**Outdoor security patrol robot: product brief**

**Who needs it, and why**
Security companies guard yards, car parks and campuses at night with too few people. They want a wheeled robot that patrols set routes alone, films, spots fire by its heat, talks to passers-by and sounds an alarm. Their own depots maintain it.

**Volume and cost**
- 100 a year.
- Middle of the market: cost matters, but a robot off duty costs the customer more.

**Size and mass**
- At most 1.35 m long, 0.8 m wide and 2.0 m high, wherever the cameras point.
- At most 160 kg.

**Driving**
- Patrols at 6 km/h.
- Turns round within a path 1.5 m wide.
- Climbs 12 degree ramps and 30 mm steps.

**Watching**
- Daylight and heat images from at least 1.5 m above the ground.
- Looks all round without ever having to unwind, and from 40 degrees down to 80 degrees up.
- Swings sideways at 50 degrees/s and up or down at 30 degrees/s.

**Power**
- 48 V system, 200 W average draw, eight hours on a charge.
- Recharges without staff.

**Safety**
- Stops when it touches anything, across its full width, front and rear.
- Can be stopped by hand from either side.
- Stays put on a ramp if power or control fails.

**Environment**
- Rain, road salt and sun, in air of 0 to 40 °C.

**Service**
- Fuses and circuit boards within reach without removing the body.
- Staff can free a dead robot and pull it away.

**Must fit**
- Road wheels with four studs on a 100 mm circle and a 56 mm pilot.
- Satellite antennas with 5/8-11 UNC sockets.

**Design reasoning**

**What a patrol asks of the machine**

My mass budget is 120 kg, but the parts add up to an estimated 137 kg, so I check loads at 137 kg: 1,344 N, or 336 N a wheel. A 12 degree ramp pulls back with 1,344 × sin 12° = 279 N, or 14 N m a wheel. Turning on dry asphalt turns out to be harder.

**Decisions**

1. **Turning within 1.5 m: four driven wheels, none steered.** With a 530 mm wheelbase and 35 degrees of lock, a steered outer wheel runs on a radius of 530 / sin 35° = 924 mm. That circle is 1.85 m across, too wide. Driving the two sides against each other turns the robot on the spot. Its bumper corners sweep √(595² + 350²) = 690 mm, a circle of 1.38 m. The price is tyre scrub. At friction 0.8 each wheel needs 0.8 × 336 N × 265/400 × 0.2 m = 36 N m.

2. **Drives that fit across the hull: upright motors.** A 400 W servo gives 1.27 N m. Through 32:1 that is 41 N m, or about 36 after gearbox losses, with 60 at peak. The gearbox is rated 45 N m (80 peak) and the coupling 60. At 3,000 rpm a 400 mm tyre runs at 1.96 m/s. With brake and encoder the motor is 165 mm long, but only 107 mm lie between the gearbox face and the robot's middle. An inline unit can't fit, so a right-angle gearbox carries the motor upright.

3. **Steps and road wheels.** The hub has the given studs and pilot, and takes a 10 inch rim with a 100/70-10 tyre. On a 30 mm step an axle needs 672 N × tan 15.9° = 191 N, or 19 N m a wheel. Two 6205 bearings, 60 mm apart, carry each 42CrMo4 axle. The tyres are the only springing.

4. **Eight hours: a heavy battery, kept low.** A 48 V, 40 Ah lithium iron phosphate pack holds 1,920 Wh; the shift takes 1,600. It lies between the axles. Lifting it out through the deck would mean moving the mast's tower and the electronics, so it leaves through the belly on a door with ten screws. Three copper strips on the tail meet a charging dock.

5. **A body that comes off: frame, hull and shell.** The frame is welded from 30 × 30 × 2 steel tube, with two flatter tubes across the ends of the battery opening. Turning racks this part to an estimated 50 MPa, still to be tested. Hull and shell are mostly 2 mm aluminium 5052. A glass-fibre shell needs large moulds for 100 bodies a year; flat sides and one bent skin need none. The shell's leads end in two plugs.

6. **Seeing from above 1.5 m: a fixed mast.** A telescopic one adds slides, seals and a moving cable, and the 2.0 m limit makes it unnecessary. The mast is 80 × 80 × 3 tube in 6061. A pull at the cameras tips the robot at 1,344 × 350 / 1,735 = 271 N sideways at most, or about 205 N lengthwise. With both at once the mast's foot sees (271 + 205) N × 951 mm / 22,200 mm³ = 20 MPa. An adult can pull that hard and bring the robot down on himself. Before release the robot must stand a harder pull, on ramps too; lowering the mast by the 1,670 − 1,500 = 170 mm the view can spare brings only 1,344 × 265 / 1,565 = 228 N, so more has to be worked out.

7. **Looking round without unwinding: a slip ring.** A cable loop would have to turn back, so a capsule slip ring sits inside the hollow pan shaft. A video and a thermal camera sit in barrels on opposite ends of one tilt shaft, close to balance, so the gearhead holds them without a brake. A single housing above a yoke would stand taller and hang off balance. Swinging an estimated 4.5 kg at 123 mm up to 60 degrees/s in 0.2 s takes 0.4 N m; the belt drive gives 3.6. The tilt drive is the same.

8. **Stopping at a touch.** Each end has a rubber safety edge on a bar that slides 25 mm; a switch behind it trips after 3 mm. Lidar and sonars slow the robot to 0.3 m/s near anything. At friction 0.5 it then stops in 9 mm. That leaves 13 mm of stroke, or 43 ms, for relay and brakes. Down a 12 degree ramp it needs 16 mm, which leaves 6 mm, or 20 ms; a lower speed there or a longer stroke has to be worked out. An edge fixed to the hull would give only its own squash. Bars and edges are 700 mm wide, like the robot; at 660 mm they would leave 20 mm a side uncovered. A rubber wiper at the front of each guide keeps dirt off the bushes. Two stop buttons sit on the deck, front right and rear left.

9. **Holding, and letting go.** Spring brakes on the motors hold 4 × 2 N m × 32 / 0.2 m = 1,280 N, of which the gearboxes' rating passes 900, tyre grip allowing, against 279. The controller sets them at every standstill, though that delays each start: they act within 0.25 s, and a robot held only by its motors could roll 64 mm first on 12 degrees if the controller hung. A key switch on the tail lifts the brakes, from the robot's supply or an outside 24 V pack, and an M12 tow eye takes the pull.

10. **Rain, heat and cables.** An upstand surrounds the deck opening, and the plinth under the mast's foot closes over it on a hollow rubber seal. A gasketed hatch in the plinth, 288 × 94 mm clear, reaches the body's fuses and boards. Two tail fans move air through the body. Looms lie on rests along the top rails; the head's cables run inside the mast.

**How 100 a year are made**

- Frame: sawn tube and laser-cut S235 plate, welded and powder coated.
- Hull, shell, plinth and trays: laser-cut 5052, some of it bent or rolled. Bends suit the press brake, and shims take up 2 mm of play a side between frame and hull, and again between hull and shell.
- Axles, hubs, housings and pan parts: turned; hubs and bearing housings have their critical seats cut in one chucking.
- Cheeks, mast foot and junction frame: milled.
- Bumper bars, barrels and shell edges: extruded, because one section serves the whole length.
- Head covers: injection moulded in ASA, two like halves from one mould.
- Intercom housing: printed in nylon powder.
- Bought: wheels, servos, gearboxes, bearings, battery, lidar, cameras, lamps, relays, computer, connectors.

**Order of assembly**

1. Weld and coat the frame; add the hull.
2. Fit bumper guides, switches, bars and rods.
3. Lower each drive in on its lantern, the turned housing between gearbox and plate; bolt the axle's housing on from outside.
4. Fit trays, electronics and frame harness.
5. Lower the equipped shell, shim and screw it, and mate its plugs.
6. Fit wheels, plinth, mast and head.
7. Raise the battery on its door.

For service, four bolts and a plug free the mast. The plinth lifts off once its antenna's plug is drawn, and eight screws and two plugs free the shell.

**Check against the brief**

- Size: met; 1,190 × 700 mm, 1,799 mm high, 1,871 at most as the cameras tilt up.
- Mass: estimated 137 kg, over my budget but under 160; to be weighed.
- Speed: met, 7 km/h.
- Turning: space met, 1.38 m. Torque equals the rating at friction 0.8. With no springs, uneven ground can put all the weight on two diagonal wheels; they would need 71 N m, above the peak, so the robot must turn in an arc there, and the 1.5 m is missed. To spin there too, coupling and drive peak must exceed 71 N m, within the gearbox's 80; motor and driver have to be checked.
- Ramp and step: met on torque, 14 and 19 N m of 36 rated; to be driven.
- Camera height: met, 1,735 mm level and about 1,670 at full downward tilt.
- View: met; endless pan, 45 degrees down to 90 up, 60 and 40 degrees/s.
- Endurance: met at 200 W with a new pack, 9.6 hours. A pack that has lost over a sixth of its capacity to age or cold falls short; its capacity at 0 °C and the time to change it have to be worked out. The 200 W itself is to be tested.
- Unattended charging: the dock isn't in the model yet; to be designed, then tested.
- Touch: missed above and below the bars. They cover the full width of 700 mm, but feel only what meets them 163 to 193 mm above the ground. Stopping within the stroke is to be tested on the level; on ramps it has to be worked out first. Lidar and sonars aren't safety rated. Touch sensing for other heights, mast included, has to be worked out. Safety-rated scanners must order the slowing, and a larger safety relay must stop the robot if it stays too fast, at a price.
- Stop by hand: met; one button is 120 mm in from the right side, the other 88 mm in from the left.
- Holding: met on brake torque, 900 N against 279, and a standing robot's brakes are already set if the controller hangs. Only while they set or lift can a hang still let it roll, 64 mm on 12 degrees before they act, and further until they stop it. That misses the need: the brake relay's 200 ms watchdog must be faster.
- Rain, salt, sun and 0 to 40 °C: to be tested. The body is rainproof by laps, seals and drains, not watertight.
- Fuses and boards: provided for in the body, behind eight screws; the reach to the far board is to be tried. The head's board lies under the head's covers, and the battery's own fuse is in the pack. The buyer must be asked whether these two count; if so, the head needs a port and the pack an outside fuse. Changing the battery needs stands and a jack.
- Recovery: provided for; to be tested.
- Wheels and antennas: met; four studs on 100 mm, a 56 mm pilot, 5/8-11 UNC posts.
- Patrol, fire, speech and alarm: lidar, thermal camera, intercom, loudspeaker and siren are drawn; the software has to be written and tested.
- Cost: not costed; the parts have to be priced at 100 a year.

**To do next**

The model that follows has no charging dock yet, and no remedy for a worn or cold battery, for tipping, for touch at other heights, for safety-rated slowing, for bumper stops and brake delay on ramps or for turning on uneven ground. Release waits until these are worked out, made and tested, and until the brakes' setting at every standstill is tested too.

design.py (build123d, millimetres) builds the pieces and their assembly, and ends with product, the parts list, where each made piece names the folder of its shop programs. Its other words: bodies: what moves as one, the first standing still; joins: how the copies of a body hold; joints: a tree, each at 0 in the pose drawn; stops: copies that meet at the end of a range; couples: gears, screws, belts and cables; rolls: how it runs on the floor; springs: their two ends; cables: drawn only; order: each copy with the way it comes from, and how far; show: about six seconds of the product at work; along: threaded on before the wire is fixed; yearly: how many are made in a year; spec: the ratings, loads, sizes and flows of such a product; drives: what moves each axis; tools: tool points with their payload. Part 1 of 5:

FILE: design.py
"""Outdoor patrol robot: four driven wheels, skid steering, and a pan-tilt camera head on a mast."""

import math
from functools import cache

from build123d import *


# ---------------------------------------------------------------- running gear
TYRE_R, TYRE_W, TRACK, WHEELBASE = 200, 100, 600, 530
AXLE_X, WHEEL_Y = WHEELBASE / 2, TRACK / 2
BEAD_R, RIM_R, RIM_HALF, SPOKES = 127, 133, 35, 10  # rim 2.75 x 10 for a 100/70-10 tyre
STUD_CIRCLE, WHEEL_PILOT = 100, 56  # wheel face 4 x 100
GEARBOX_RATIO = 32

# ---------------------------------------------------------------- frame and hull
TUBE, FLOOR_TUBE, TUBE_WALL, TUBE_R = 30, 20, 2, 3  # square tube, and the height of the flat floor tubes
SHEET, BEND_R = 2, 3
EDGE_BREAK = 0.3  # on cut edges that a hand meets, where the piece is too large to tumble
FRAME_Y, FLOOR_Z, RAIL_Z = 213, 137, 450  # outer faces of the frame
RAIL_Y = FRAME_Y - TUBE / 2
RAIL_X = (-465, 495)
PLATE_T, PLATE_HALF = 6, 110  # drive plates
PLATE_Y = FRAME_Y - PLATE_T
SHIM_T, SHIM_W = 2, 20  # play between frame, hull and shell on each side, filled at the screws by shims chosen to suit
HULL_Y, BELLY_Z, SKIRT_Z = FRAME_Y + SHIM_T + SHEET, FLOOR_Z - SHEET, 100
HULL_TOP, BELLY_DRAIN, DRAINS = 480, 8, (22, 300)  # drains: the pitch of a pair along or across
BELLY = [(-496, 328), (-496, 305), (-399, BELLY_Z), (416, BELLY_Z), (526, 318), (526, 344)]
PLATE_SCREW_X, HULL_SCREW_Z, LUG_SCREW_Z = 95, 290, 392
VENT_AT, VENT_SIZE, TIE_AT = (-250, 376), (96, 56, 10), ((426, 287), (-116, 257))
HORN_Y, HORN_Z, EDGE_LEAD_Y, EDGE_LEAD_Z = 70, 268, 115, 200
TOW_Z, TOW_SUNK, TOW_T, TOW_ROOT_Z, TOW_ROOT, TOW_W = 235, 4, 5, 205, 280, 70  # the eye's seat lies so far behind the belly's face
FOAM_T, FOAM_GAP, THIN_FOAM, THIN_GAP = 6, 4, 3, 2  # pads and gaskets, free and squeezed by a third
PANEL_HOLE, BUTTON_HOLE = 16.5, 22.5  # for M16 panel units and 22 mm switches
CLEAR = {2: 2.4, 3: 3.4, 4: 4.5, 5: 5.5, 6: 6.6, 8: 9, 10: 11}
LOOSE = {3: 4, 5: 7, 6: 9}  # holes that take up a weldment's tolerance, or let a motor be shifted
PITCH = {2: 0.4, 3: 0.5, 4: 0.7, 5: 0.8, 6: 1, 8: 1.25, 10: 1.5}

# ---------------------------------------------------------------- wheel drive, measured from the middle plane
FLANGE_D, FLANGE_T, BOLT_CIRCLE, SPIGOT_D = 122, 10, 106, 82
AXLE_D, AXLE_BEARING_D, AXLE_BEARING_W, BEARING_GAP = 25, 52, 15, 45  # bearing 6205
HOUSING_Y, HOUSING_END, HOUSING_D, TIGHT = 197, 286, 68, 0.02  # the bearings' bores in aluminium are tight by so much
INNER_BEARING_Y = 202
OUTER_BEARING_Y = INNER_BEARING_Y + AXLE_BEARING_W + BEARING_GAP
COLLAR_Y = OUTER_BEARING_Y + AXLE_BEARING_W
SEAL_D, SEAL_SHAFT, SEAL_W = 42, 30, 7
CIRCLIP_D, CIRCLIP_GROOVE = 55, 2.15  # groove to DIN 472
AXLE_Y, AXLE_THREAD_Y, HUB_Y, HUB_END, AXLE_END = 163, 194, 290, 318, 344
HUB_D, COUPLING_BORE, COUPLING_D, COUPLING_L, JAW_L = 120, 20, 55, 30, 18  # jaw coupling size 24, 78 long
HUB_KEY, COUPLING_KEY, SERVO_KEY = (8, 7, 20, 4), (6, 6, 25, 3.5), (5, 5, 12, 3)  # DIN 6885: width, height, length, depth in the shaft
HUB_KEY_Y, COUPLING_KEY_Y = 304, 178
RIM_T, HUB_WASHER, CAP_GROOVE = 10, (17, 35, 5), (1.5, 4, 0.6)  # groove: from and to above the rim's face, depth
GEARBOX_Y, GEARBOX_SIDE, LANTERN_D, LANTERN_WALL, LANTERN_FLANGE = 107, 62, 92, 7, 14
LANTERN_PILOT, LANTERN_PILOT_L, LANTERN_CIRCLE = 88, 5, 108
SERVO_PILOT, SERVO_CIRCLE, SERVO_SIDE, SERVO_SHAFT = 50, 70, 60, 14  # servo frame 60
MOTOR_Y, MOTOR_RISE, STATOR_L = 43, 62, 107
MOTOR_PLUGS = ((42, STATOR_L - 16), (40, STATOR_L + 17), (40, STATOR_L + 44))  # phases, brake, encoder: out from the axis, up from the flange
COUPLING_Y = AXLE_Y - JAW_L - COUPLING_L

# ---------------------------------------------------------------- bumpers
BUMPER_X, BUMPER_Z, BUMPER_LENGTH, BUMPER_TRAVEL = 555, 178, 700, 25
BAR_DEPTH, BAR_HEIGHT, GROOVE_W, GROOVE_DEPTH, STRIP_DEPTH = 22, 30, 20, 2, 18
ROD_Y, ROD_D, ROD_SHANK, ROD_THREAD = 165, 16, 22, 18
BUMPER_PLATE_X = AXLE_X + PLATE_HALF - PLATE_T
GUIDE_D, GUIDE_FLANGE, GUIDE_FLANGE_T, GUIDE_CIRCLE, GUIDE_END = 30, 58, 8, 43, 505
GUIDE_COLLAR, BUSH_D, BUSH_L, BUSH_SEAT = 15, 18, 15, 15.5
WIPER_D, WIPER_W, WIPER_LIP, WIPER_END = 22, 3, 3, 6.2  # the wiper's groove begins and ends so far behind the guide's face
GUIDE_X, STOP_BAR_T, BUMPER_SWITCH = BUMPER_PLATE_X - GUIDE_FLANGE_T, 5, (12, 35)
ROD_X = GUIDE_X - GUIDE_COLLAR
SPRING_D, SPRING_WIRE, SPRING_COILS, SPRING_L, SPRING_FREE = 28, 2, 7, BUMPER_X - GUIDE_END, 67  # 19 N fitted, 48 N at the stop

# ---------------------------------------------------------------- shell
SHELL_Y, DECK_Z, NOSE_X, TAIL_X = 330, 616, 530, -500
SHELL = [(TAIL_X, 318), (TAIL_X, 548), (-435, DECK_Z), (388, DECK_Z), (NOSE_X, 566), (NOSE_X, 338)]
SHELL_R, EDGE_R = 46, 10  # a bend of the edge profile needs four times its depth
FRONT_ARCH, REAR_ARCH = (280, 187, 263), (-268, 190, 248)  # centre and radius
SILL_Z = 260
BEAM, BEAM_L, STRINGER_L, BEAM_X, STRINGER_Y, POST_BEAM_X = 25, 620, 480, 87.5, 195, 328
DECK_OPENING, UPSTAND_H = (-390, 58, 150), 20  # rear x, front x, half width
LUG_T, LUG_W, LUG_HOOK, LUG_WASHER, ROOT_GAP = 2, 24, 12, (6.4, 17, 3), 0.1
LINER_Y = HULL_Y + SHIM_T + LUG_T
LINER_W = SHELL_Y - SHEET - LINER_Y
AMBER_AT, SONAR_AT = (436, 505), (0, 459)
PANEL_Z, PANEL_SIZE, PANEL_T, PANEL_FLOOR, PANEL_WINDOW = 463, (600, 140), 10, 3, (210, 104)
HEADLAMP_Y, HEADLAMP_SIZE, HEADLAMP_SCREWS, HEADLAMP_LEAD = 205, (124, 106), 80, 25
NOSE_CAMERA_Z, NOSE_SONAR_Z = 488, 438
STRIP_Y, STRIP_Z, STRIP_SCREWS = 148, 358, 200
TAIL_LAMP_Y, TAIL_LAMP_Z, TAIL_LAMP_SCREWS = 280, 478, 70
FAN_Y, FAN_Z, FAN_SCREWS, SWITCH_Y, SWITCH_Z = 150, 482, 71.5, 48, 486
CHARGE_Z, CHARGE_SIZE, CHARGE_T, CHARGE_SCREWS = 380, (240, 88), 12, (220, 60)
CONTACT_SIZE, CONTACT_PITCH, CONTACT_SCREWS, CONTACT_SUNK = (190, 16, 4), 24, 150, 3
TERMINAL_X, TERMINAL_D, TERMINAL_PIN, TERMINAL_IN, TERMINAL_THREAD = -40, 10, 6, 12, 10
TAIL_SONAR_Y, TAIL_SONAR_Z, SERVICE_Z, RESCUE_Y, RELEASE_Y = 170, 385, 445, 40, 80
LIDAR_X, LIDAR_CIRCLE = 136, 56
POST_AT, WHIP_AT, FRONT_STOP_AT, REAR_POST_X = (362, 160), (-403, -270), (332, -230), -320
REAR_STOP_AT = (-385, 262)
ANTENNA_Z, POST_D, POST_FOOT = 798, 24, 34

# ---------------------------------------------------------------- plinth and mast
PLINTH_Z = 752
PLINTH_TOP, PLINTH_BASE = (-388, 4, 143), (-415, 86, 203)  # inside: rear x, front x, half width
PLINTH_GAP, BULB_D, BULB_WALL, BULB_FOOT = 4, 16, 1.5, 10
BULB_LINE = (-409, 76, 195)  # the seal's middle: rear x, front x, half width; each wall flattens the bulb by 4
HATCH_X, HATCH_DROP, HATCH, HATCH_OPENING, HATCH_PITCH = -165, 3, (324, 130), (288, 94), (104, 118)  # in the left wall
GUTTER, HATCH_WASHER = (336, 14), (4.3, 9, 0.8)
MAST_X, MAST, MAST_WALL, MAST_R, MAST_TOP = -128, 80, 3, 5, 1498
FOOT, FOOT_STEP, FOOT_H, FOOT_STEP_H, FOOT_SOCKET, FOOT_BOLTS, FOOT_BORE = 150, 132, 32, 12, 10, 108, 50
FOOT_COUNTERBORE = (18, 11)
FOOT_DRAIN, FOOT_DRAIN_H = 5, 4.5
MAST_Z = PLINTH_Z + FOOT_H - FOOT_SOCKET
MAST_TIE_Z = (805, 914)
TOWER_PLATE, TOWER_PLATE_T, TOWER_WALL = 134, 10, 2
SOCKET_D, SOCKET_CIRCLE, SOCKET_BELOW, MAST_PLUG_H = 24, 32, 20, 55
TOWER_Z = PLINTH_Z - SHEET - TOWER_PLATE_T
POD_Z, POD_H, POD_DEPTH, POD_SLOPE, POD_WALL, POD_SCREWS = 1310, 206, 58, 39, 2.5, (48, 166)
INTERCOM_SCREWS, INTERCOM_LEAD, INTERCOM_HOLE = 84, -61, 16
POD_WINDOW, POD_GASKET, POD_COLLAR, MEMBRANE = (58, 146), (69, 194), 7, (40, 0.3)
CAP_H, CAP_SPIGOT, CAP_BORE, CAP_SCREWS, CAP_THREAD = 40, 14, 56, 54, 14
BOX_SIZE, BOX_WALL, BOX_FLOOR, BOX_SCREWS = (182, 170, 31), 5, 8, (160, 148)
BOX_Z = MAST_TOP + CAP_H
BRACKET_T, BRACKET_R, BRACKET_HALF, BRACKET_W, BRACKET_DROP = 4, 5, 101, 178, 51
HEAD_Z = BOX_Z + BOX_SIZE[2] + BRACKET_T
BEACON_DROP, BEACON_SCREWS, BEACON_LEAD = 25, 156, 8

# ---------------------------------------------------------------- head, measured up from the bracket
PAN_ANGLE, TILT_H = -16, 162
NECK_R, NECK_H, WAIST_R, WAIST_H, DRUM_R, DRUM_HALF, COVER_WALL = 70, 86, 61, 112, 64, 63.5, 3
DRAFT, COVER_GAP, COVER_SEAL_T, WELL_R = 1, 2, 3, 3.9
RING_H, SEAM_H, SEAM_GAP = 12.5, 48, 0.5
TRACK_D, REGISTER_D, REGISTER_H, BAND_H, BAND, SKIRT_ANGLE = 134, 136, 73, 66, (5, 2, 1.3), 30  # band: width, thickness, its groove's depth
BASE_FLOOR, BASE_SHOULDER, BASE_H, BASE_CIRCLE = 13, 11, 20, 112
SPINDLE_D, SPINDLE_BORE, HEAD_BEARING_D, HEAD_BEARING_W, SPACER_L = 25, 12.5, 37, 7, 15  # bearing 6805
SPINDLE_FLANGE, SPINDLE_FLANGE_T, SPINDLE_CIRCLE, PAN_BORE = 54, 5, 40, 13
SLIP_D, SLIP_L, SLIP_FLANGE, SLIP_CIRCLE, ROTOR_D, ROTOR_L = 12.5, 38, (24, 2), 18.5, 8, 11
YOKE_SCREWS, YOKE_SPACER = 45, 12
HEAD_KEY, TILT_KEY, HEAD_SEAT = (8, 7, 12, 4), (8, 7, 32, 4), HEAD_BEARING_D - TIGHT  # keys to DIN 6885
TILT_SEAL, PAN_SEAL, ACCESS_D, DRAIN_D, DRAIN_H = (47, 4), (128, 4), 7, 4, 4  # seals: seat and width
PULLEY_TEETH, PINION_TEETH, BELT_PITCH, BELT_W, BELT_CENTRES = 64, 18, 3, 9, 47.3  # HTD 3M
PULLEY_R, PINION_R = (teeth * BELT_PITCH / math.tau - 0.38 for teeth in (PULLEY_TEETH, PINION_TEETH))
PULLEY_W, PULLEY_L, BELT_SHIFT = 12, 18, 0.5  # each motor shifts so far either way to tension its belt
TILT_RANGE, OVERRUN, STOP_R, STOP_PIN, STOP_D, STOP_NOTCH = (-45, 90), 3, 27, 8, 66, (20, 11)
GEARHEAD_D, GEARHEAD_PILOT, GEARHEAD_CIRCLE, GEARMOTOR_L, MOTOR_PLATE_T = 36, 20, 28, 58, 4
TURRET_H = BASE_FLOOR + PULLEY_L
TURRET_BOSS, TURRET_D, TURRET_L, TURRET_T, TURRET_CIRCLE = 56, 133, 32, 8, 47
PAN_NUT_H = TURRET_H + 2 * HEAD_BEARING_W + SPACER_L
SPINDLE_L, CHEEK_H = PAN_NUT_H + 8, TURRET_H + TURRET_L
CHEEK_Y, CHEEK_T, CHEEK_R, CHEEK_LEG, CHEEK_SCREWS, CHEEK_DOWELS, CHEEK_BORE = 37, 10, 48, 56, 16, 32, 33
DOWEL_D, DOWEL_SLOT = 4, (6, 4.02)  # dowels to ISO 2338; slot: length, width
COVER_SCREWS, PAN_HOME_X, TILT_HOME_R, HOME_SWITCH = (78, 26), -48, 25, (5, 22)
HEAD_BOARD, HEAD_BOARD_HOLES, HEAD_BOARD_H, BOARD_T = (76, 50), (2 * CHEEK_Y - CHEEK_T, 40), 90, 1.6
DISC_Y, DISC_END, DISC_D, DISC_BOSS, DISC_SCREWS = 65, 78, 100, 40, (60, 18)
DISC_BOSS_Y = CHEEK_Y + PULLEY_L
DISC_SET_Y, LEAD_HOLE, DOG, DOG_HOLE = 71.5, 12, (3.5, 2.5), (4, 2.2)  # dog point to ISO 4028
PAN_KEY_H, TILT_KEY_Y = BASE_FLOOR + PULLEY_W / 2, DISC_BOSS_Y - PULLEY_W + TILT_KEY[2] / 2
BARREL_R, BARREL_WALL, BARREL_FLAT, BARREL_PAD, BARREL_L, PORT_CIRCLE = 49, 3, 45, 9, 170, 85
BARREL_Y = DISC_END + BARREL_FLAT
GASKET_T, GASKET_GAP, CAP_R, CAP_LIP, CAP_T, BEZEL_R, BEZEL_T = 1.5, 1, 51.5, 4, 22, 54.5, 14
CAP_X = BARREL_L / 2 + GASKET_GAP
POCKET_R, POCKET_DEPTH, POCKET_RIB = 37, 19, 9  # in the rear caps
WINDOW_D, GLASS_D, GLASS_T, CAP_NOSE, CAMERA_NOSE = 60, 68, 3, 4, 2
SHADE_T, SHADE_ANGLES, SHADE_X, SHADE_RAKE, SHADE_SCREW_X = 1, (-52, 118), (-112, 126), 0.45, CAP_X + 4
SLED_T, SLED_DROP, SLED_W, SLED_L, SLED_SCREWS, CAMERA_SCREW_X, CAMERA_REAR = 3, 24, 44, 132, 28, (-20, 30), (-55, -30)

# ---------------------------------------------------------------- battery and electronics
BATTERY_X, BATTERY = 15, (250, 300, 215)
DOOR, DOOR_T, DOOR_OPENING, DOOR_PITCH, DOOR_SPACER = (364, 420), 2.5, (306, 362), (130, 140), (5.3, 12, 5)
FLOOR_TUBE_X, DOOR_Z = AXLE_X - PLATE_HALF + TUBE / 2, BELLY_Z - FOAM_GAP
BATTERY_Z = DOOR_Z + SHEET
STRAP_W, STRAP_STUD_Y, STRAP_FOOT_Y = 40, 168, 178
TRAY_T, TRAY_W, TRAY_Z = 3, 416, RAIL_Z + 1
FRONT_TRAY, REAR_TRAY, TRAY_INSET = (-50, 470), (-455, -205), 20
TRAY_SCREW_X = [x + way * TRAY_INSET for tray in (REAR_TRAY, FRONT_TRAY) for x, way in zip(tray, (1, -1))]
UNIT_Z = TRAY_Z + TRAY_T
CONTROL_BOARD, CONTROL_HOLES, POWER_BOARD, POWER_HOLES, STANDOFF_L = (140, 90), (130, 80), (170, 116), (160, 106), 12
CONTROL_BOARD_AT, POWER_BOARD_AT = (22, -115), (37, 118)
UNITS = {  # size, pitch of the screws from below, places
    "Computer": ((200, 150, 62), (170, 120), [(350, -95)]),
    "Router": ((130, 90, 32), (100, 0), [(385, 60)]),
    "Satellite receiver": ((100, 60, 30), (76, 0), [(385, 150)]),
    "Inertial unit": ((46, 46, 24), (30, 0), [(0, 0)]),
    "Converter 24 V": ((74, 74, 32), (54, 0), [(215, 150)]),
    "Converter 12 V": ((74, 74, 32), (54, 0), [(215, 65)]),
    "Amplifier": ((60, 50, 28), (40, 0), [(175, -168)]),
    "Brake terminal": ((84, 44, 26), (60, 0), [(165, -100)]),
    "Brake relay": ((60, 70, 40), (40, 0), [(180, -25)]),
    "Precharge unit": ((44, 50, 26), (0, 36), [(-425, -35)]),
    "Motor driver": ((140, 100, 42), (116, 70), [(-345, -130), (-345, 130)]),
    "Contactor": ((64, 54, 62), (46, 0), [(-345, 40)]),
    "Safety relay": ((100, 45, 62), (76, 0), [(-345, -35)]),
    "Fuse block": ((40, 108, 34), (0, 88), [(-255, 0)]),
}
PORTS = {"Computer": 8, "Router": 6, "Satellite receiver": 4, "Inertial unit": 1, "Converter 24 V": 2, "Converter 12 V": 2, "Amplifier": 3,
         "Motor driver": 8, "Fuse block": 6}
TOP_PORTS = {"Safety relay": 14, "Brake terminal": 8, "Brake relay": 5, "Precharge unit": 3}
PORT_Z, PORT_OUT, STUD_PITCH, BATTERY_PLUG, HANDLE_PITCH = 13, 8, 26, (-85, 100), 210
POWER_PLUGS = {"12 V": (74, -6), "24 V": (74, 18), "computer": (58, 36), "brakes": (46, 36), "relay": (34, 36), "head stop": (21, 36), "head": (2, 36),
               "amplifier": (-22, 36), "network": (-34, 36), "receiver": (-46, 36), "lidar": (-58, 36), "fans": (-70, 36),
               "light strips": (43, -36), "headlamps": (28, -36), "side lamps": (13, -36), "tail lamps": (-2, -36), "warning lamps": (-17, -36),
               "siren": (-32, -36), "control": (-58, -36)}
TWINS, TWIN_PITCH = ("network", "fans", "light strips", "headlamps", "side lamps", "tail lamps", "warning lamps"), 9  # these have a second socket further out
CONTROL_PLUGS = {"power": (-40, 36), "left driver": (-10, 36), "right driver": (6, 36), "inertial": (26, 36), "computer": (46, 36), "battery": (58, 6),
                 "button": (48, -36), "relay": (30, -36), "nose sonar": (12, -36), "left sonar": (-3, -36), "right sonar": (-18, -36),
                 "left tail sonar": (-33, -36), "right tail sonar": (-48, -36), "brakes": (58, -14)}
HEAD_PLUGS = {"tilt motor": (-20, 19), "pan motor": (-4.5, 19), "slip ring": (13, 19), "video camera": (22.5, -19), "thermal camera": (32.5, -10),
              "tilt home": (19, 10), "pan home": (0, -10)}
FRONT_WAY, REAR_WAY, CABLE_SLOT = (120, -10), (-232, 124), (80, 36)  # cable slots in the trays
LOOM_Y, LOOM_Z, LOOM_PITCH, LOOM_LANES, GROMMET_D, CABLE_BEND = 158, 546, 7, 4, 25, 3.5  # bend radius in diameters
HARNESS_Z, KNEE_Z, LOOP_Z = 575, 525, 230  # the shell's leads run above the frame's, and the battery's hang in loops
BULKHEAD_X, BULKHEAD_Z, BULKHEAD_H, BULKHEAD_FLANGE, BULKHEAD_SCREWS, COUPLER_X = (-348, 28), 664, 72, 15, (50, 36), -330
CONNECTORS = ((-30, 103), (-244, 130))  # front and rear: x, and the screws' pitch of housing sizes 16 B and 24 B to EN 175301-801
CONNECTOR_W, CONNECTOR_SCREWS, CONNECTOR_H, CONNECTOR_BACK, CONNECTOR_EAR, HOOD_H = 43, 32, 29, 14, 5, 64

UP, DOWN, FORE, AFT, LEFT, RIGHT = (0, 0, 1), (0, 0, -1), (1, 0, 0), (-1, 0, 0), (0, 1, 0), (0, -1, 0)
STANDING = (Align.CENTER, Align.CENTER, Align.MIN)
HANGING = (Align.CENTER, Align.CENTER, Align.MAX)


# ================================================================ sketches and patterns
def grid(pitch_x, pitch_y, x=0, y=0):
    """The corners of a rectangle of screws; a pitch of 0 gives a pair."""
    return sorted({(x + i * pitch_x / 2, y + j * pitch_y / 2) for i in (-1, 1) for j in (-1, 1)})


def ring(circle, count=4, start=45):
    """Evenly spaced points on a bolt circle."""
    turns = [math.radians(start + 360 * k / count) for k in range(count)]
    return [(circle / 2 * math.cos(a), circle / 2 * math.sin(a)) for a in turns]


def half_section(*corners):
    """Half the section of a round piece, from corners (radius, z) or (radius, z, chamfer)."""
    points = []
    for k, corner in enumerate(corners):
        here = Vector(*corner[:2])
        if len(corner) == 2:
            points.append(here)
            continue
        for other in (corners[k - 1], corners[(k + 1) % len(corners)]):
            points.append(here + (Vector(*other[:2]) - here).normalized() * corner[2])
    return Plane.XZ * Face(Wire.make_polygon(points))


def shifted(points, by):
    """The parallel to a line of straights, on its left."""
    ways = [(Vector(*b) - Vector(*a)).normalized() for a, b in zip(points, points[1:])]
    sides = [Vector(-w.Y, w.X) for w in ways]
    pairs = zip(sides[:1] + sides, sides + sides[-1:])
    return [tuple(Vector(*p) + (a + b) * (by / (1 + a.dot(b))))[:2] for p, (a, b) in zip(points, pairs)]


def bent_section(points, thickness, radius):
    """The edge of a bent sheet that lies on the left of a line of straights."""
    other = shifted(points, thickness)
    ways = [Vector(*b) - Vector(*a) for a, b in zip(points, points[1:])]
    lefts = [a.cross(b).Z > 0 for a, b in zip(ways, ways[1:])]
    with BuildSketch(mode=Mode.PRIVATE) as section:
        with BuildLine():
            FilletPolyline(points, radius=[radius + thickness * left for left in lefts])
            FilletPolyline(other, radius=[radius + thickness * (not left) for left in lefts])
            Line(points[0], other[0])
            Line(points[-1], other[-1])
        make_face()
    return Plane.XZ * section.sketch


def tube_section(side, wall, radius):
    with BuildSketch(mode=Mode.PRIVATE) as section:
        RectangleRounded(side, side, radius)
        RectangleRounded(side - 2 * wall, side - 2 * wall, radius - wall, mode=Mode.SUBTRACT)
    return section.sketch


def blind_thread(d, depth):
    """Half the section of a blind tapped hole, with the core hole running on below the thread."""
    core, floor = (d - PITCH[d]) / 2, -depth - 3 * PITCH[d]
    return half_section((0, 0), (d / 2, 0), (d / 2, -depth), (core, -depth), (core, floor), (0, floor - 0.6 * core))


@cache
def tapped(d, depth):
    with BuildPart(mode=Mode.PRIVATE) as hole:
        revolve(blind_thread(d, depth), Axis.Z)
    return hole.part


def drilled(d, depth):
    with BuildPart(mode=Mode.PRIVATE) as hole:
        revolve(half_section((0, 0), (d / 2, 0), (d / 2, -depth), (0, -depth - 0.3 * d)), Axis.Z)
    return hole.part


def keyseat(key, radius, z):
    """The sketch of a keyseat's floor in a shaft along z; it opens toward +y."""
    with BuildSketch(Plane((0, radius - key[3], z), x_dir=UP, z_dir=LEFT), mode=Mode.PRIVATE) as floor:
        SlotOverall(key[2], key[0])
    return floor.sketch


def keyway_top(key, bore):
    return bore / 2 + key[1] - key[3] + 0.3


def keyed_bore(key, bore):
    with BuildSketch(mode=Mode.PRIVATE) as section:
        Circle(bore / 2)
        Rectangle(key[0], keyway_top(key, bore), align=(Align.CENTER, Align.MIN))
    return section.sketch


def facing(point, way):
    """A place whose z axis points the given way; on upright faces its y axis points up."""
    across = Vector(UP).cross(Vector(way))
    return Location(Plane(point, x_dir=across if across.length else FORE, z_dir=way))


def arch_angles(arch):
    """Where an arch begins and ends, in degrees from +x."""
    _, z, radius = arch
    fore, aft = (SHELL[-1][1], SILL_Z) if arch == FRONT_ARCH else (SILL_Z, SHELL[0][1])
    return math.degrees(math.asin((fore - z) / radius)), 180 - math.degrees(math.asin((aft - z) / radius))


def unit_screws(tray):
    return [p for _, pitch, places in UNITS.values() for x, y in places if tray[0] < x < tray[1] for p in grid(*pitch, x, y)]


def on_belly(end, across, z):
    """A place on the belly's front or rear slope, looking out."""
    (x0, z0), (x1, z1) = BELLY[3:5] if end == FORE else BELLY[2:0:-1]
    return facing((x0 + (x1 - x0) * (z - z0) / (z1 - z0), end[0] * across, z), Vector(end[0] * (z1 - z0), 0, -abs(x1 - x0)).normalized())


def hatch_place():
    """The middle of the hatch, on the outside of the plinth's left wall."""
    top, base = Vector(HATCH_X, PLINTH_TOP[2], PLINTH_Z - SHEET), Vector(HATCH_X, PLINTH_BASE[2], DECK_Z + PLINTH_GAP)
    normal = Vector(FORE).cross(base - top).normalized()
    return facing((top + base) / 2 + normal * SHEET, normal) * Pos(0, -HATCH_DROP)


def skirt_screws(radius):
    """Round the turret's rim, on each side of both seams between the covers, looking out."""
    ways = [Vector(ring(2, 1, seam + side * SKIRT_ANGLE)[0]) for seam, side in ((0, -1), (180, 1), (180, -1), (0, 1))]
    return [facing(way * radius + Vector(0, 0, CHEEK_H - TURRET_T / 2), way) for way in ways]


POWER_SUPPORTS = grid(*POWER_HOLES) + grid(0, POWER_HOLES[1])
STANDOFFS = grid(*CONTROL_HOLES, *CONTROL_BOARD_AT) + [(x + POWER_BOARD_AT[0], y + POWER_BOARD_AT[1]) for x, y in POWER_SUPPORTS]
TAIL_UNITS = [(SWITCH_Y, SWITCH_Z), *grid(2 * TAIL_SONAR_Y, 0, y=TAIL_SONAR_Z), (0, SERVICE_Z), (RELEASE_Y, SERVICE_Z), (RESCUE_Y, SERVICE_Z)]  # to the right, up
CONTACT_ROWS = [k * CONTACT_PITCH for k in (-1, 0, 1)]
LUG_X = [axle + way * PLATE_SCREW_X for axle in (AXLE_X, -AXLE_X) for way in (1, -1)]
HATCH_SCREWS = grid(*HATCH_PITCH) + grid(3 * HATCH_PITCH[0], HATCH_PITCH[1])
RAIL_NUT_X = [k * DOOR_PITCH[0] for k in (-1, 0, 1)]
DOOR_SCREWS = [(x, y) for y in (-RAIL_Y, RAIL_Y) for x in RAIL_NUT_X] + grid(2 * FLOOR_TUBE_X, DOOR_PITCH[1])
STRAP_STUDS = grid(0, 2 * STRAP_STUD_Y, BATTERY_X)
TOW_SEAT = on_belly(AFT, 0, TOW_Z) * Pos(0, 0, -TOW_SUNK)


# ================================================================ frame
def make_top_rail():
    with BuildPart() as rail:
        extrude(Plane.YZ.offset(RAIL_X[0]) * tube_section(TUBE, TUBE_WALL, TUBE_R), RAIL_X[1] - RAIL_X[0])
        with Locations([(x, 0, TUBE / 2) for x in TRAY_SCREW_X]):
            Hole(3.5, TUBE / 2)  # rivet nuts
    return rail.part


def make_lower_rail():
    with BuildPart() as rail:
        extrude(Plane.YZ * tube_section(TUBE, TUBE_WALL, TUBE_R), AXLE_X - PLATE_HALF, both=True)
        with Locations([facing((x, 0, -TUBE / 2), DOWN) for x in RAIL_NUT_X]):
            Hole(3.5, TUBE / 2)  # rivet nuts
    return rail.part


def make_floor_tube():
    """Two of them, welded across the lower rails' ends, frame the battery's way out and take the racking of a turn on the spot."""
    with BuildPart() as tube:
        with BuildSketch(Plane.XZ):
            RectangleRounded(TUBE, FLOOR_TUBE, TUBE_R)
            RectangleRounded(TUBE - 2 * TUBE_WALL, FLOOR_TUBE - 2 * TUBE_WALL, TUBE_R - TUBE_WALL, mode=Mode.SUBTRACT)
        extrude(amount=PLATE_Y, both=True)
        with Locations([facing((x, y, -FLOOR_TUBE / 2), DOWN) for x, y in grid(0, DOOR_PITCH[1])]):
            Hole(3.5, FLOOR_TUBE / 2)  # rivet nuts
    return tube.part


def make_cross_tube():
    with BuildPart() as tube:
        extrude(Plane.XZ * tube_section(TUBE, TUBE_WALL, TUBE_R), FRAME_Y - TUBE, both=True)
    return tube.part


def make_tower_post():
    with BuildPart() as post:
        extrude(tube_section(MAST, TOWER_WALL, MAST_R), TOWER_Z - RAIL_Z + TUBE)
        with Locations(facing((0, 0, LOOM_Z - RAIL_Z + TUBE), LEFT)):
            Hole(GROMMET_D / 2)
        with Locations(facing((0, -MAST / 2, BULKHEAD_Z - RAIL_Z + TUBE), RIGHT)), Locations(grid(*BULKHEAD_SCREWS)):
            Hole(3.5, 2 * TOWER_WALL)  # rivet nuts
    return post.part


def make_connector_panel():
    """A channel on the tower post, above the deck, for the sockets of the shell's two plugs; x runs up and y forward."""
    (rear, front), half = BULKHEAD_X, BULKHEAD_H / 2
    with BuildPart() as panel:
        line = [(half, -BULKHEAD_FLANGE), (half, 0), (-half, 0), (-half, -BULKHEAD_FLANGE)]
        extrude(Pos(0, rear) * bent_section(line, SHEET, BEND_R), front - rear, LEFT)
        with BuildSketch():
            for x, pitch in CONNECTORS:
                with Locations((0, x)):
                    RectangleRounded(35, pitch - 18, 2)
                    with Locations(grid(CONNECTOR_SCREWS, pitch)):
                        Circle(2.7)  # clinch nuts
            with Locations(grid(*BULKHEAD_SCREWS[::-1], y=MAST_X)):
                Circle(CLEAR[5] / 2)
            with Locations((0, COUPLER_X)):
                Circle(PANEL_HOLE / 2)
        extrude(amount=-SHEET, mode=Mode.SUBTRACT)
    return panel.part


def make_tower_plate():
    with BuildPart() as plate:
        with BuildSketch():
            RectangleRounded(TOWER_PLATE, TOWER_PLATE, 10)
            Circle(SOCKET_D / 2 + 0.25, mode=Mode.SUBTRACT)
            with PolarLocations(TOWER_PLATE / 2 + 25, 4):
                Circle(40, mode=Mode.SUBTRACT)
        extrude(amount=TOWER_PLATE_T)
        with Locations(ring(SOCKET_CIRCLE)):
            Hole(1.5)
        with Locations(grid(FOOT_BOLTS, FOOT_BOLTS)):
            Hole(5)
    return plate.part


def make_drive_plate():
    """Carries one wheel's housing and lantern; its origin is on the axle."""
    low, high = FLOOR_Z - TYRE_R, RAIL_Z - TUBE - TYRE_R
    with BuildPart() as plate:
        with BuildSketch():
            with Locations((0, (low + high) / 2)):
                Rectangle(2 * PLATE_HALF, high - low)
            with Locations((0, 139)):
                RectangleRounded(156, 130, 20, mode=Mode.SUBTRACT)
            Circle(LANTERN_PILOT / 2 + 0.2, mode=Mode.SUBTRACT)
        extrude(amount=PLATE_T)
        with Locations([(x, y, PLATE_T) for x, y in ring(LANTERN_CIRCLE, 2, 0)]):
            CounterSinkHole(CLEAR[5] / 2, 5.6, counter_sink_angle=90)
        with Locations(ring(BOLT_CIRCLE)):
            Hole(CLEAR[8] / 2)
        with Locations(grid(2 * PLATE_SCREW_X, 0, y=HULL_SCREW_Z - TYRE_R)):
            Hole(2.5)
        with Locations(grid(2 * PLATE_SCREW_X, 0, y=LUG_SCREW_Z - TYRE_R)):
            Hole(3)
    return plate.part


def make_bumper_plate():
    with BuildPart() as plate:
        with BuildSketch():
            Rectangle(2 * PLATE_Y, 2 * (BUMPER_Z - FLOOR_Z))
            with Locations(grid(2 * ROD_Y, 0)):
                Circle(GUIDE_D / 2 + 0.15, mode=Mode.SUBTRACT)
            with Locations(grid(152, 0)):
                RectangleRounded(104, 44, 12, mode=Mode.SUBTRACT)
        extrude(amount=PLATE_T)
        with Locations(grid(2 * ROD_Y, 0)), Locations(ring(GUIDE_CIRCLE, 3, 90)):
            Hole(2.5)
        Hole(6)  # M12 x 1 for the bumper switch
    return plate.part


def make_tow_bracket():
    """Seats the eye's shoulder just behind the belly, and spreads the pull to the ends of the rear bumper plate."""
    root, seat, tip = -AXLE_X - PLATE_HALF, TOW_SEAT.position, (TOW_SEAT * Pos(0, 22)).position
    knee = seat.X + (tip.X - seat.X) * (TOW_ROOT_Z - seat.Z) / (tip.Z - seat.Z)
    with BuildPart() as bracket:
        extrude(bent_section([(tip.X, tip.Z), (knee, TOW_ROOT_Z), (root, TOW_ROOT_Z)], TOW_T, TOW_T), TOW_ROOT / 2, both=True)
        with BuildSketch():
            edge = [(root, TOW_ROOT / 2), (root - 10, TOW_ROOT / 2), (knee + 12, TOW_W / 2), (TAIL_X, TOW_W / 2)]
            Polygon(*edge, *[(x, -y) for x, y in reversed(edge)], align=None)
            with Locations((root - 20, 0)):
                SlotOverall(100, 22, rotation=90, mode=Mode.SUBTRACT)
        extrude(amount=HULL_TOP, mode=Mode.INTERSECT)
        with Locations(TOW_SEAT):
            Hole(6.5, 2 * TOW_T)
    return bracket.part


def make_battery_door():
    """Carries the battery, and hangs from the frame by ten screws."""
    with BuildPart() as door:
        with BuildSketch():
            RectangleRounded(*DOOR, 12)
        extrude(amount=DOOR_T)
        with Locations(DOOR_SCREWS):
            Hole(LOOSE[5] / 2)
        with Locations(STRAP_STUDS):
            Hole(3)
        with Locations(grid(0, DRAINS[1], 15 - DOOR_OPENING[0] / 2)):
            Hole(2.5)  # drains
    return door.part


def foam_frame(outside, corner, window, window_corner, thickness, holes, hole_d):
    """A gasket that is squeezed by a third when the screws bear on the stops in its holes."""
    with BuildPart() as gasket:
        with BuildSketch():
            RectangleRounded(*outside, corner)
            RectangleRounded(*window, window_corner, mode=Mode.SUBTRACT)
        extrude(amount=thickness)
        with Locations(holes):
            Hole(hole_d / 2)
    return gasket.part


def make_door_gasket():
    return foam_frame(DOOR, 12, DOOR_OPENING, 10, FOAM_T, DOOR_SCREWS, DOOR_SPACER[1])


def make_battery_tray():
    half = BATTERY[0] / 2 + BEND_R + SHEET
    with BuildPart() as tray:
        extrude(bent_section([(-half, 35), (-half, 0), (half, 0), (half, 35)], SHEET, BEND_R), STRAP_FOOT_Y, both=True)
        with BuildSketch():
            RectangleRounded(190, 240, 20)
            with Locations(grid(0, 2 * STRAP_STUD_Y)):
                Circle(CLEAR[6] / 2)
        extrude(amount=SHEET, mode=Mode.SUBTRACT)
    return tray.part


def make_battery_strap():
    side, top, foot = BATTERY[1] / 2 + BEND_R, BATTERY[2] + FOAM_GAP, STRAP_FOOT_Y
    with BuildPart() as strap:
        line = [(-foot, 0), (-side, 0), (-side, top), (side, top), (side, 0), (foot, 0)]
        extrude(bent_section(line, SHEET, BEND_R), STRAP_W / 2, both=True)
        with Locations(grid(2 * STRAP_STUD_Y, 0)):
            Hole(CLEAR[6] / 2)
    return strap.part


def make_battery_pad():
    with BuildPart() as pad:
        Box(STRAP_W, BATTERY[1] - 10, FOAM_T, align=STANDING)
    return pad.part


def make_loom_rest():
    """Stands under a tray screw; the looms are tied to its top, which reaches inward, out of the way of the shell's hooks."""
    top = LOOM_Z - UNIT_Z - 3.5 - SHEET
    with BuildPart() as rest:
        extrude(bent_section([(-10, 0), (16, 0), (16, top), (RAIL_Y - LOOM_Y + 4, top)], SHEET, BEND_R), TUBE / 2, both=True)
        Hole(LOOSE[5] / 2)
    return rest.part


def equipment_tray(ends, standoffs, cable_ways, windows):
    with BuildPart() as tray:
        with BuildSketch():
            with Locations((sum(ends) / 2, 0)):
                RectangleRounded(ends[1] - ends[0], TRAY_W, 8)
            with Locations(cable_ways):
                SlotOverall(*CABLE_SLOT, rotation=90, mode=Mode.SUBTRACT)
            for place, size in windows:
                with Locations(place):
                    RectangleRounded(*size, 10, mode=Mode.SUBTRACT)
        extrude(amount=TRAY_T)
        with Locations(grid(ends[1] - ends[0] - 2 * TRAY_INSET, 2 * RAIL_Y, sum(ends) / 2)):
            Hole(LOOSE[5] / 2)
        with Locations(unit_screws(ends)):
            Hole(CLEAR[4] / 2)
        if standoffs:
            with Locations(standoffs):
                Hole(2.1)
    return tray.part


def make_front_tray():
    windows = [(UNITS["Computer"][2][0], (140, 90)), (UNITS["Router"][2][0], (70, 60)), (CONTROL_BOARD_AT, (100, 56)), (POWER_BOARD_AT, (120, 70)),
               ((286, 90), (48, 180)), ((60, 0), (50, 100))]
    return equipment_tray(FRONT_TRAY, STANDOFFS, [FRONT_WAY], windows)


def make_rear_tray():
    return equipment_tray(REAR_TRAY, [], grid(0, 2 * REAR_WAY[1], REAR_WAY[0]), [])


def circuit_board(size, holes):
    with BuildPart() as board:
        with BuildSketch():
            RectangleRounded(*size, 3)
        extrude(amount=BOARD_T)
        with Locations(holes):
            Hole(1.6)
    return board.part


def make_control_board():
    return circuit_board(CONTROL_BOARD, grid(*CONTROL_HOLES))


def make_power_board():
    return circuit_board(POWER_BOARD, POWER_SUPPORTS)


def make_head_board():
    return circuit_board(HEAD_BOARD, grid(*HEAD_BOARD_HOLES))


# ================================================================ hull
def make_hull_side():
    """A flat side with a skirt below each axle; it rises above the arches as a wall against the tyres' spray."""
    tail, nose = BELLY[1], BELLY[-2]
    with BuildPart() as side:
        with BuildSketch():
            Polygon((tail[0], HULL_TOP), tail, (-379, SKIRT_Z), (-110, SKIRT_Z), (-95, BELLY_Z), (95, BELLY_Z), (110, SKIRT_Z),
                    (395, SKIRT_Z), nose, (nose[0], HULL_TOP), align=None)
            with Locations(grid(WHEELBASE, 0, y=TYRE_R)):
                Circle(FLANGE_D / 2 + 1, mode=Mode.SUBTRACT)
        extrude(amount=SHEET)
        with Locations([(x, HULL_SCREW_Z) for x in LUG_X]):
            Hole(LOOSE[5] / 2)
        with Locations([(x, LUG_SCREW_Z) for x in LUG_X]):
            Hole(LOOSE[6] / 2)
        with Locations(VENT_AT):
            Hole(PANEL_HOLE / 2)
        with Locations(*TIE_AT):
            Hole(CLEAR[4] / 2)
    return side.part


def make_belly_pan():
    with BuildPart() as pan:
        extrude(bent_section(BELLY, SHEET, BEND_R), HULL_Y - SHEET, both=True)
        with BuildSketch(*[Plane(on_belly(end, y, BUMPER_Z + 0.6)) for end in (FORE, AFT) for y in (-ROD_Y, ROD_Y)]):
            SlotOverall(43, GUIDE_D + 4, rotation=90)  # openings for the bumper guides
        with BuildSketch(*[Plane(on_belly(FORE, y, HORN_Z)) for y in (-HORN_Y, HORN_Y)]):
            Circle(PANEL_HOLE / 2)
        with BuildSketch(*[Plane(on_belly(end, EDGE_LEAD_Y, EDGE_LEAD_Z)) for end in (FORE, AFT)]):
            Circle(4)
        with BuildSketch(Plane(on_belly(AFT, 0, TOW_Z))):
            Circle(17)  # round the tow eye's shoulder
        with BuildSketch(Plane.XY.offset(BELLY_Z)):  # the battery's way out
            RectangleRounded(*DOOR_OPENING, 10)
            with Locations(DOOR_SCREWS):
                Circle(DOOR_SPACER[1] / 2 + 1.5)
        extrude(amount=2 * SHEET, both=True, mode=Mode.SUBTRACT)
        with Locations(facing((0, 0, BELLY_Z), DOWN)), Locations(grid(2 * BUMPER_PLATE_X + PLATE_T, 0)), Locations(grid(DRAINS[0], 0)):
            CounterSinkHole(BELLY_DRAIN / 2, BELLY_DRAIN / 2 + EDGE_BREAK, counter_sink_angle=90)  # a drain for the bay on each side of a bumper plate
    return pan.part


def make_guide_collar():
    """Foam that hugs a bumper guide and closes its opening in the belly"""
    with BuildPart() as collar:
        with BuildSketch():
            SlotOverall(64, GUIDE_D + 22, rotation=90)
            SlotOverall(35, GUIDE_D - 0.5, rotation=90, mode=Mode.SUBTRACT)
        extrude(amount=THIN_FOAM)
    return collar.part


def shim(low, high, holes):
    """Fills the play behind a screw; its origin is on the shell's screw"""
    with BuildPart() as strip:
        with BuildSketch():
            with Locations((0, (low + high) / 2)):
                RectangleRounded(SHIM_W, high - low, 4)
        extrude(amount=SHIM_T)
        for d, y in holes:
            with Locations((0, y)):
                Hole(LOOSE[d] / 2)
    return strip.part


def make_hull_shim():
    below = HULL_SCREW_Z - LUG_SCREW_Z
    return shim(below - 12, HULL_TOP - LUG_SCREW_Z - 10, [(6, 0), (5, below)])


def make_lug_shim():
    return shim(-34, 14, [(6, 0)])


# ================================================================ wheel drive
def make_bearing_housing():
    """Both bearings go in from the inner end, against one shoulder; the seal goes in from the outer end."""
    flange, end = FRAME_Y - HOUSING_Y, HOUSING_END - HOUSING_Y
    bore, shoulder, groove = (AXLE_BEARING_D - TIGHT) / 2, COLLAR_Y - HOUSING_Y, INNER_BEARING_Y - HOUSING_Y
    with BuildPart() as housing:
        revolve(half_section(
            (bore, 0, 0.5), (SPIGOT_D / 2 - 0.03, 0, 1), (SPIGOT_D / 2 - 0.03, flange), (FLANGE_D / 2, flange, 0.5),
            (FLANGE_D / 2, flange + FLANGE_T, 1), (HOUSING_D / 2, flange + FLANGE_T, 2), (HOUSING_D / 2, end, 3),
            (SEAL_D / 2, end, 0.5), (SEAL_D / 2, shoulder), (bore, shoulder), (bore, groove), (CIRCLIP_D / 2, groove),
            (CIRCLIP_D / 2, groove - CIRCLIP_GROOVE), (bore, groove - CIRCLIP_GROOVE)), Axis.Z)
        with Locations(ring(BOLT_CIRCLE)):
            Hole(CLEAR[8] / 2)
    return housing.part


def make_lantern():
    """Holds the gearbox in line with the axle and covers the coupling; its pilot and two screws keep it on the plate without the housing."""
    length, pilot = PLATE_Y - GEARBOX_Y, LANTERN_PILOT / 2
    with BuildPart() as lantern:
        revolve(half_section(
            (SERVO_PILOT / 2, 0, 0.5), (LANTERN_D / 2, 0, 1), (LANTERN_D / 2, length - LANTERN_FLANGE, 2), (FLANGE_D / 2, length - LANTERN_FLANGE, 1),
            (FLANGE_D / 2, length, 0.5), (pilot, length), (pilot, length + LANTERN_PILOT_L, 1), (SPIGOT_D / 2, length + LANTERN_PILOT_L, 1),
            (SPIGOT_D / 2, LANTERN_WALL), (SERVO_PILOT / 2, LANTERN_WALL)), Axis.Z)
        with Locations(ring(LANTERN_CIRCLE, 2, 0)):
            Hole(2.5)
        with Locations(ring(BOLT_CIRCLE)):
            Hole(4)
        with Locations(ring(SERVO_CIRCLE)):
            Hole(CLEAR[5] / 2)
        with Locations(facing((0, LANTERN_D / 2, COUPLING_Y + COUPLING_L / 2 + 4 - GEARBOX_Y), LEFT)):
            Hole(6, 10)  # way for the key to the coupling's set screw
    return lantern.part

def make_axle():
    thread, collar, hub, nose, end = (y - AXLE_Y for y in (AXLE_THREAD_Y, COLLAR_Y, HUB_Y, HUB_END - 1, AXLE_END))
    seat, stub, relief = AXLE_D / 2, COUPLING_BORE / 2, INNER_BEARING_Y - AXLE_Y + 1
    tight = (AXLE_D + 0.01) / 2  # k5
    with BuildPart() as axle:
        revolve(half_section(
            (0, 0), (stub, 0, 1), (stub, thread), (tight, thread, 1.2), (tight, relief - 3), (seat - 1.1, relief - 3), (seat - 1.1, relief),
            (tight, relief), (tight, collar), (SEAL_SHAFT / 2, collar, 0.8), (SEAL_SHAFT / 2, hub, 0.5), (seat, hub), (seat, nose, 0.5),
            (6.9, nose), (6.9, nose + 3), (8, nose + 3), (8, end, 1.2), (0, end)), Axis.Z)
        extrude(keyseat(HUB_KEY, seat, HUB_KEY_Y - AXLE_Y), seat, mode=Mode.SUBTRACT)
        extrude(keyseat(COUPLING_KEY, stub, COUPLING_KEY_Y - AXLE_Y), stub, mode=Mode.SUBTRACT)
    return axle.part


def sleeve(bore, outside, length):
    with BuildPart() as tube:
        revolve(half_section((bore / 2, 0, 0.3), (outside / 2, 0, 0.3), (outside / 2, length, 0.3), (bore / 2, length, 0.3)), Axis.Z)
    return tube.part


def make_inner_spacer():
    return sleeve(AXLE_D + 0.2, 32, BEARING_GAP)


def make_outer_spacer():
    return sleeve(46, AXLE_BEARING_D - 0.2, BEARING_GAP)


def make_wheel_hub():
    """Wheel face 4 x 100 with a 56 pilot, grooved for the cap."""
    face, end, pilot = WHEEL_Y - HUB_Y, HUB_END - HUB_Y, WHEEL_PILOT / 2 - 0.05
    low, high, floor = face + RIM_T + CAP_GROOVE[0], face + RIM_T + CAP_GROOVE[1], pilot - CAP_GROOVE[2]
    with BuildPart() as hub:
        revolve(half_section(
            (AXLE_D / 2, 0, 0.5), (HUB_D / 2, 0, 1), (HUB_D / 2, face, 1), (pilot, face), (pilot, low), (floor, low), (floor, high), (pilot, high),
            (pilot, end, 1), (AXLE_D / 2, end, 0.5)), Axis.Z)
        extrude(keyed_bore(HUB_KEY, AXLE_D), end, mode=Mode.SUBTRACT)
        with Locations(ring(STUD_CIRCLE)):
            Hole(5)
    return hub.part


# ================================================================ bumpers
def bar_section():
    half, groove, floor = BAR_HEIGHT / 2, GROOVE_W / 2, BAR_DEPTH - GROOVE_DEPTH
    with BuildSketch(mode=Mode.PRIVATE) as section:
        Polygon((0, -half), (BAR_DEPTH, -half), (BAR_DEPTH, -groove), (floor, -groove), (floor, groove), (BAR_DEPTH, groove),
                (BAR_DEPTH, half), (0, half), align=None)
        fillet(section.vertices().filter_by(lambda v: abs(v.Y) > groove + 1), 2)
        with Locations((10, 0)):
            RectangleRounded(10, 22, 3, mode=Mode.SUBTRACT)
    return section.sketch


def make_bumper_bar():
    with BuildPart() as bar:
        extrude(bar_section(), BUMPER_LENGTH / 2, both=True)
        chamfer(bar.faces().filter_by(Plane.XY).edges(), EDGE_BREAK)
        with Locations([facing((BAR_DEPTH - GROOVE_DEPTH, 0, z), FORE) for z in (-ROD_Y, ROD_Y)]):
            Hole(CLEAR[8] / 2)
            Hole(7, 10)  # the screw's head passes the front wall
        with Locations(facing((BAR_DEPTH - GROOVE_DEPTH, 0, -EDGE_LEAD_Y), FORE)):
            Hole(4)  # lead of the safety edge
    return bar.part


def strip_section():
    """The safety edge: a hollow D with its contacts in the nose, and a tongue for the bar's groove."""
    half = BAR_HEIGHT / 2
    with BuildSketch(mode=Mode.PRIVATE) as section:
        Rectangle(STRIP_DEPTH, BAR_HEIGHT, align=(Align.MIN, Align.CENTER))
        fillet(section.vertices().group_by(Axis.X)[-1], half - 3)
        Rectangle(GROOVE_DEPTH, GROOVE_W - 0.2, align=(Align.MAX, Align.CENTER))
        with Locations((8.5, 0)):
            SlotOverall(22, 12, rotation=90, mode=Mode.SUBTRACT)
    return section.sketch


def make_bumper_strip():
    with BuildPart() as strip:
        extrude(strip_section(), BUMPER_LENGTH / 2, both=True)
    return strip.part


def make_bumper_rod():
    """Its shoulder meets the guide at the end of the stroke"""
    shoulder, length = GUIDE_END + BUMPER_TRAVEL - ROD_X, BUMPER_X - ROD_X
    with BuildPart() as rod:
        revolve(half_section((0, 0), (ROD_D / 2 - 0.1, 0, 1), (ROD_D / 2 - 0.1, shoulder), (ROD_SHANK / 2, shoulder, 0.5),
                             (ROD_SHANK / 2, length, 0.5), (0, length)), Axis.Z)
        with Locations(facing((0, 0, 0), DOWN), facing((0, 0, length), UP)):
            add(tapped(8, ROD_THREAD), mode=Mode.SUBTRACT)
    return rod.part


def make_bumper_guide():
    """Two bushes, far apart, lead a rod through the stroke that follows the safety edge's; a wiper in front keeps dirt off them"""
    back, front, seat, way = -GUIDE_COLLAR, GUIDE_END - GUIDE_X, BUSH_D / 2, ROD_D / 2 + 0.5
    lip, end = front - WIPER_LIP, front - WIPER_END
    with BuildPart() as guide:
        revolve(half_section(
            (seat, back, 0.3), (13, back, 0.5), (13, 0), (GUIDE_FLANGE / 2, 0, 0.5), (GUIDE_FLANGE / 2, GUIDE_FLANGE_T, 0.5), (GUIDE_D / 2, GUIDE_FLANGE_T),
            (GUIDE_D / 2, front, 0.5), (seat, front, 0.3), (seat, lip), (WIPER_D / 2, lip), (WIPER_D / 2, end), (seat, end, 0.3),
            (seat, end - BUSH_SEAT), (way, end - BUSH_SEAT), (way, back + BUSH_SEAT), (seat, back + BUSH_SEAT)), Axis.Z)
        with Locations([facing((x, y, 0), DOWN) for x, y in ring(GUIDE_CIRCLE, 3, 90)]):
            CounterSinkHole(CLEAR[5] / 2, 5.6, GUIDE_FLANGE_T, 90)
    return guide.part


def make_stop_bar():
    """Ties the rods behind their guides, and is what the bumper switch senses"""
    with BuildPart() as bar:
        with BuildSketch():
            Rectangle(2 * ROD_Y, 18)
            with Locations(grid(2 * ROD_Y, 0)):
                Circle(14)
        extrude(amount=STOP_BAR_T)
        with Locations(grid(2 * ROD_Y, 0)):
            Hole(CLEAR[8] / 2)
    return bar.part


def make_bumper_spring():
    with BuildPart() as spring:
        Cylinder(SPRING_D / 2, SPRING_L, align=STANDING)
        Hole(SPRING_D / 2 - SPRING_WIRE)
    return spring.part


# ================================================================ shell
def skin_sheet():
    """One strip from the tail over the deck to the nose."""
    nose, tail, deck = Plane.YZ.offset(NOSE_X), Plane.YZ.offset(TAIL_X), Plane.XY.offset(DECK_Z)
    with BuildPart(mode=Mode.PRIVATE) as skin:
        extrude(bent_section(SHELL[::-1], SHEET, SHELL_R - SHEET), SHELL_Y - EDGE_R, both=True)
        with BuildSketch(nose):
            with Locations(grid(2 * HEADLAMP_Y, 0, y=PANEL_Z)):
                with Locations(grid(HEADLAMP_SCREWS, 0)):
                    Circle(CLEAR[4] / 2)
                with Locations((0, HEADLAMP_LEAD)):
                    Circle(6)
            with Locations(grid(2 * STRIP_Y, 0, y=STRIP_Z)):
                with Locations(grid(STRIP_SCREWS, 0)):
                    Circle(CLEAR[4] / 2)
                Circle(4)
            with Locations((0, NOSE_CAMERA_Z), (0, NOSE_SONAR_Z)):
                Circle(PANEL_HOLE / 2)
        with BuildSketch(deck):
            rear, front, half = DECK_OPENING
            with Locations(((rear + front) / 2, 0)):
                RectangleRounded(front - rear, 2 * half, 30)  # way to the boards, fuses and plugs, under the plinth
            with Locations((LIDAR_X, 0)):
                Circle(8)
                with Locations(ring(LIDAR_CIRCLE)):
                    Circle(CLEAR[4] / 2)
            with Locations(POST_AT, WHIP_AT):
                Circle(PANEL_HOLE / 2)
            with Locations(FRONT_STOP_AT, REAR_STOP_AT):
                Circle(BUTTON_HOLE / 2)
        with BuildSketch(tail):
            with Locations(grid(2 * TAIL_LAMP_Y, 0, y=TAIL_LAMP_Z)):
                Circle(6)
                with Locations(grid(0, TAIL_LAMP_SCREWS)):
                    Circle(CLEAR[4] / 2)
            with Locations(grid(2 * FAN_Y, 0, y=FAN_Z)):
                Circle(38)
                with Locations(grid(FAN_SCREWS, FAN_SCREWS)):
                    Circle(CLEAR[4] / 2)
            with Locations((SWITCH_Y, SWITCH_Z)):
                Circle(BUTTON_HOLE / 2)
            with Locations([(-right, z) for right, z in TAIL_UNITS]):
                Circle(PANEL_HOLE / 2)
            with Locations((0, CHARGE_Z)):
                RectangleRounded(CONTACT_SCREWS + 30, 3 * CONTACT_PITCH, 8)
                with Locations(grid(*CHARGE_SCREWS)):
                    Circle(CLEAR[4] / 2)
        extrude(amount=2 * SHEET, both=True, mode=Mode.SUBTRACT)
    return skin.part


def make_shell_skin():
    """Its long edges are weld seams; the lower edges of nose and tail stay free, and are broken."""
    with BuildPart() as skin:
        add(skin_sheet())
        chamfer(skin.edges().filter_by(Axis.Y).filter_by_position(Axis.Z, 0, SHELL[-1][1] + 1), EDGE_BREAK)
    return skin.part


def edge_section(side):
    """A quarter round: x points out of the shell's outline, y across the shell."""
    with BuildSketch(mode=Mode.PRIVATE) as section:
        Circle(EDGE_R)
        Circle(EDGE_R - SHEET, mode=Mode.SUBTRACT)
        Rectangle(EDGE_R, EDGE_R, align=(Align.MIN, Align.MIN if side > 0 else Align.MAX), mode=Mode.INTERSECT)
    return section.sketch


def shell_edge(side):
    """The rounded edge between skin and side, bent from a quarter-round profile."""
    line = shifted(SHELL, -EDGE_R)
    with BuildPart() as edge:
        with BuildLine(Plane.XZ) as path:
            FilletPolyline(line, radius=SHELL_R - EDGE_R)
        sweep(Plane((line[0][0], 0, line[0][1]), x_dir=AFT, z_dir=DOWN) * edge_section(side), path.wire())
    return edge.part


def make_left_edge():
    return shell_edge(1)


def make_right_edge():
    return shell_edge(-1)


def make_shell_side():
    line = shifted(SHELL, -EDGE_R)
    with BuildPart() as side:
        with BuildSketch():
            with BuildLine():
                FilletPolyline(line, radius=SHELL_R - EDGE_R)
                Polyline(line[-1], (AXLE_X, line[-1][1]), (AXLE_X, SILL_Z), (-AXLE_X, SILL_Z), (-AXLE_X, line[0][1]), line[0])
            make_face()
            for x, z, radius in (FRONT_ARCH, REAR_ARCH):
                with Locations((x, z)):
                    Circle(radius, mode=Mode.SUBTRACT)
        extrude(amount=SHEET)
        with Locations(AMBER_AT, SONAR_AT):
            Hole(PANEL_HOLE / 2)
    return side.part


def deck_tube(length):
    """Stitch welded under the deck, round its opening and beside the antenna post"""
    with BuildPart() as tube:
        extrude(Plane.XZ * tube_section(BEAM, TUBE_WALL, TUBE_R), length / 2, both=True)
    return tube.part


def make_deck_beam():
    return deck_tube(BEAM_L)


def make_deck_stringer():
    return deck_tube(STRINGER_L)


def make_deck_upstand():
    """Two of them, welded tight all round, keep water on the deck out of its opening; z runs along the deck"""
    rear, front, half = DECK_OPENING
    end = (front - rear) / 2
    with BuildPart() as upstand:
        extrude(bent_section([(-half, ROOT_GAP / 2), (-half, end), (half, end), (half, ROOT_GAP / 2)], SHEET, BEND_R), UPSTAND_H, LEFT)
    return upstand.part


def arch_liner(arch):
    begin, end = arch_angles(arch)
    with BuildPart() as liner:
        with BuildSketch(Plane.XZ.rotated((0, 0, begin))):
            with Locations((arch[2], 0)):
                Rectangle(SHEET, LINER_W, align=(Align.MIN, Align.CENTER))
        revolve(axis=Axis.Z, revolution_arc=end - begin)
    return liner.part


def make_front_liner():
    return arch_liner(FRONT_ARCH)


def make_rear_liner():
    return arch_liner(REAR_ARCH)


def liner_end(arch, end):
    """The outer corner (x, z) of a liner's front (0) or rear (1) end."""
    (x, z), = ring(2 * (arch[2] + SHEET), 1, arch_angles(arch)[end])
    return arch[0] + x, arch[1] + z


def sill(start, end, rounded):
    """Closes the shell's underside beside a liner, from x = start to end; y runs outward"""
    with BuildPart() as plate:
        with BuildSketch() as outline:
            with Locations(((start + end) / 2, 0)):
                Rectangle(abs(end - start), LINER_W)
            if rounded:
                fillet(outline.vertices().group_by(Axis.Y)[-1].sort_by(lambda v: abs(v.X - end))[0], EDGE_R - SHEET)
        extrude(amount=SHEET)
    return plate.part


def make_nose_sill():
    return sill(liner_end(FRONT_ARCH, 0)[0] + ROOT_GAP, NOSE_X - SHEET, rounded=True)
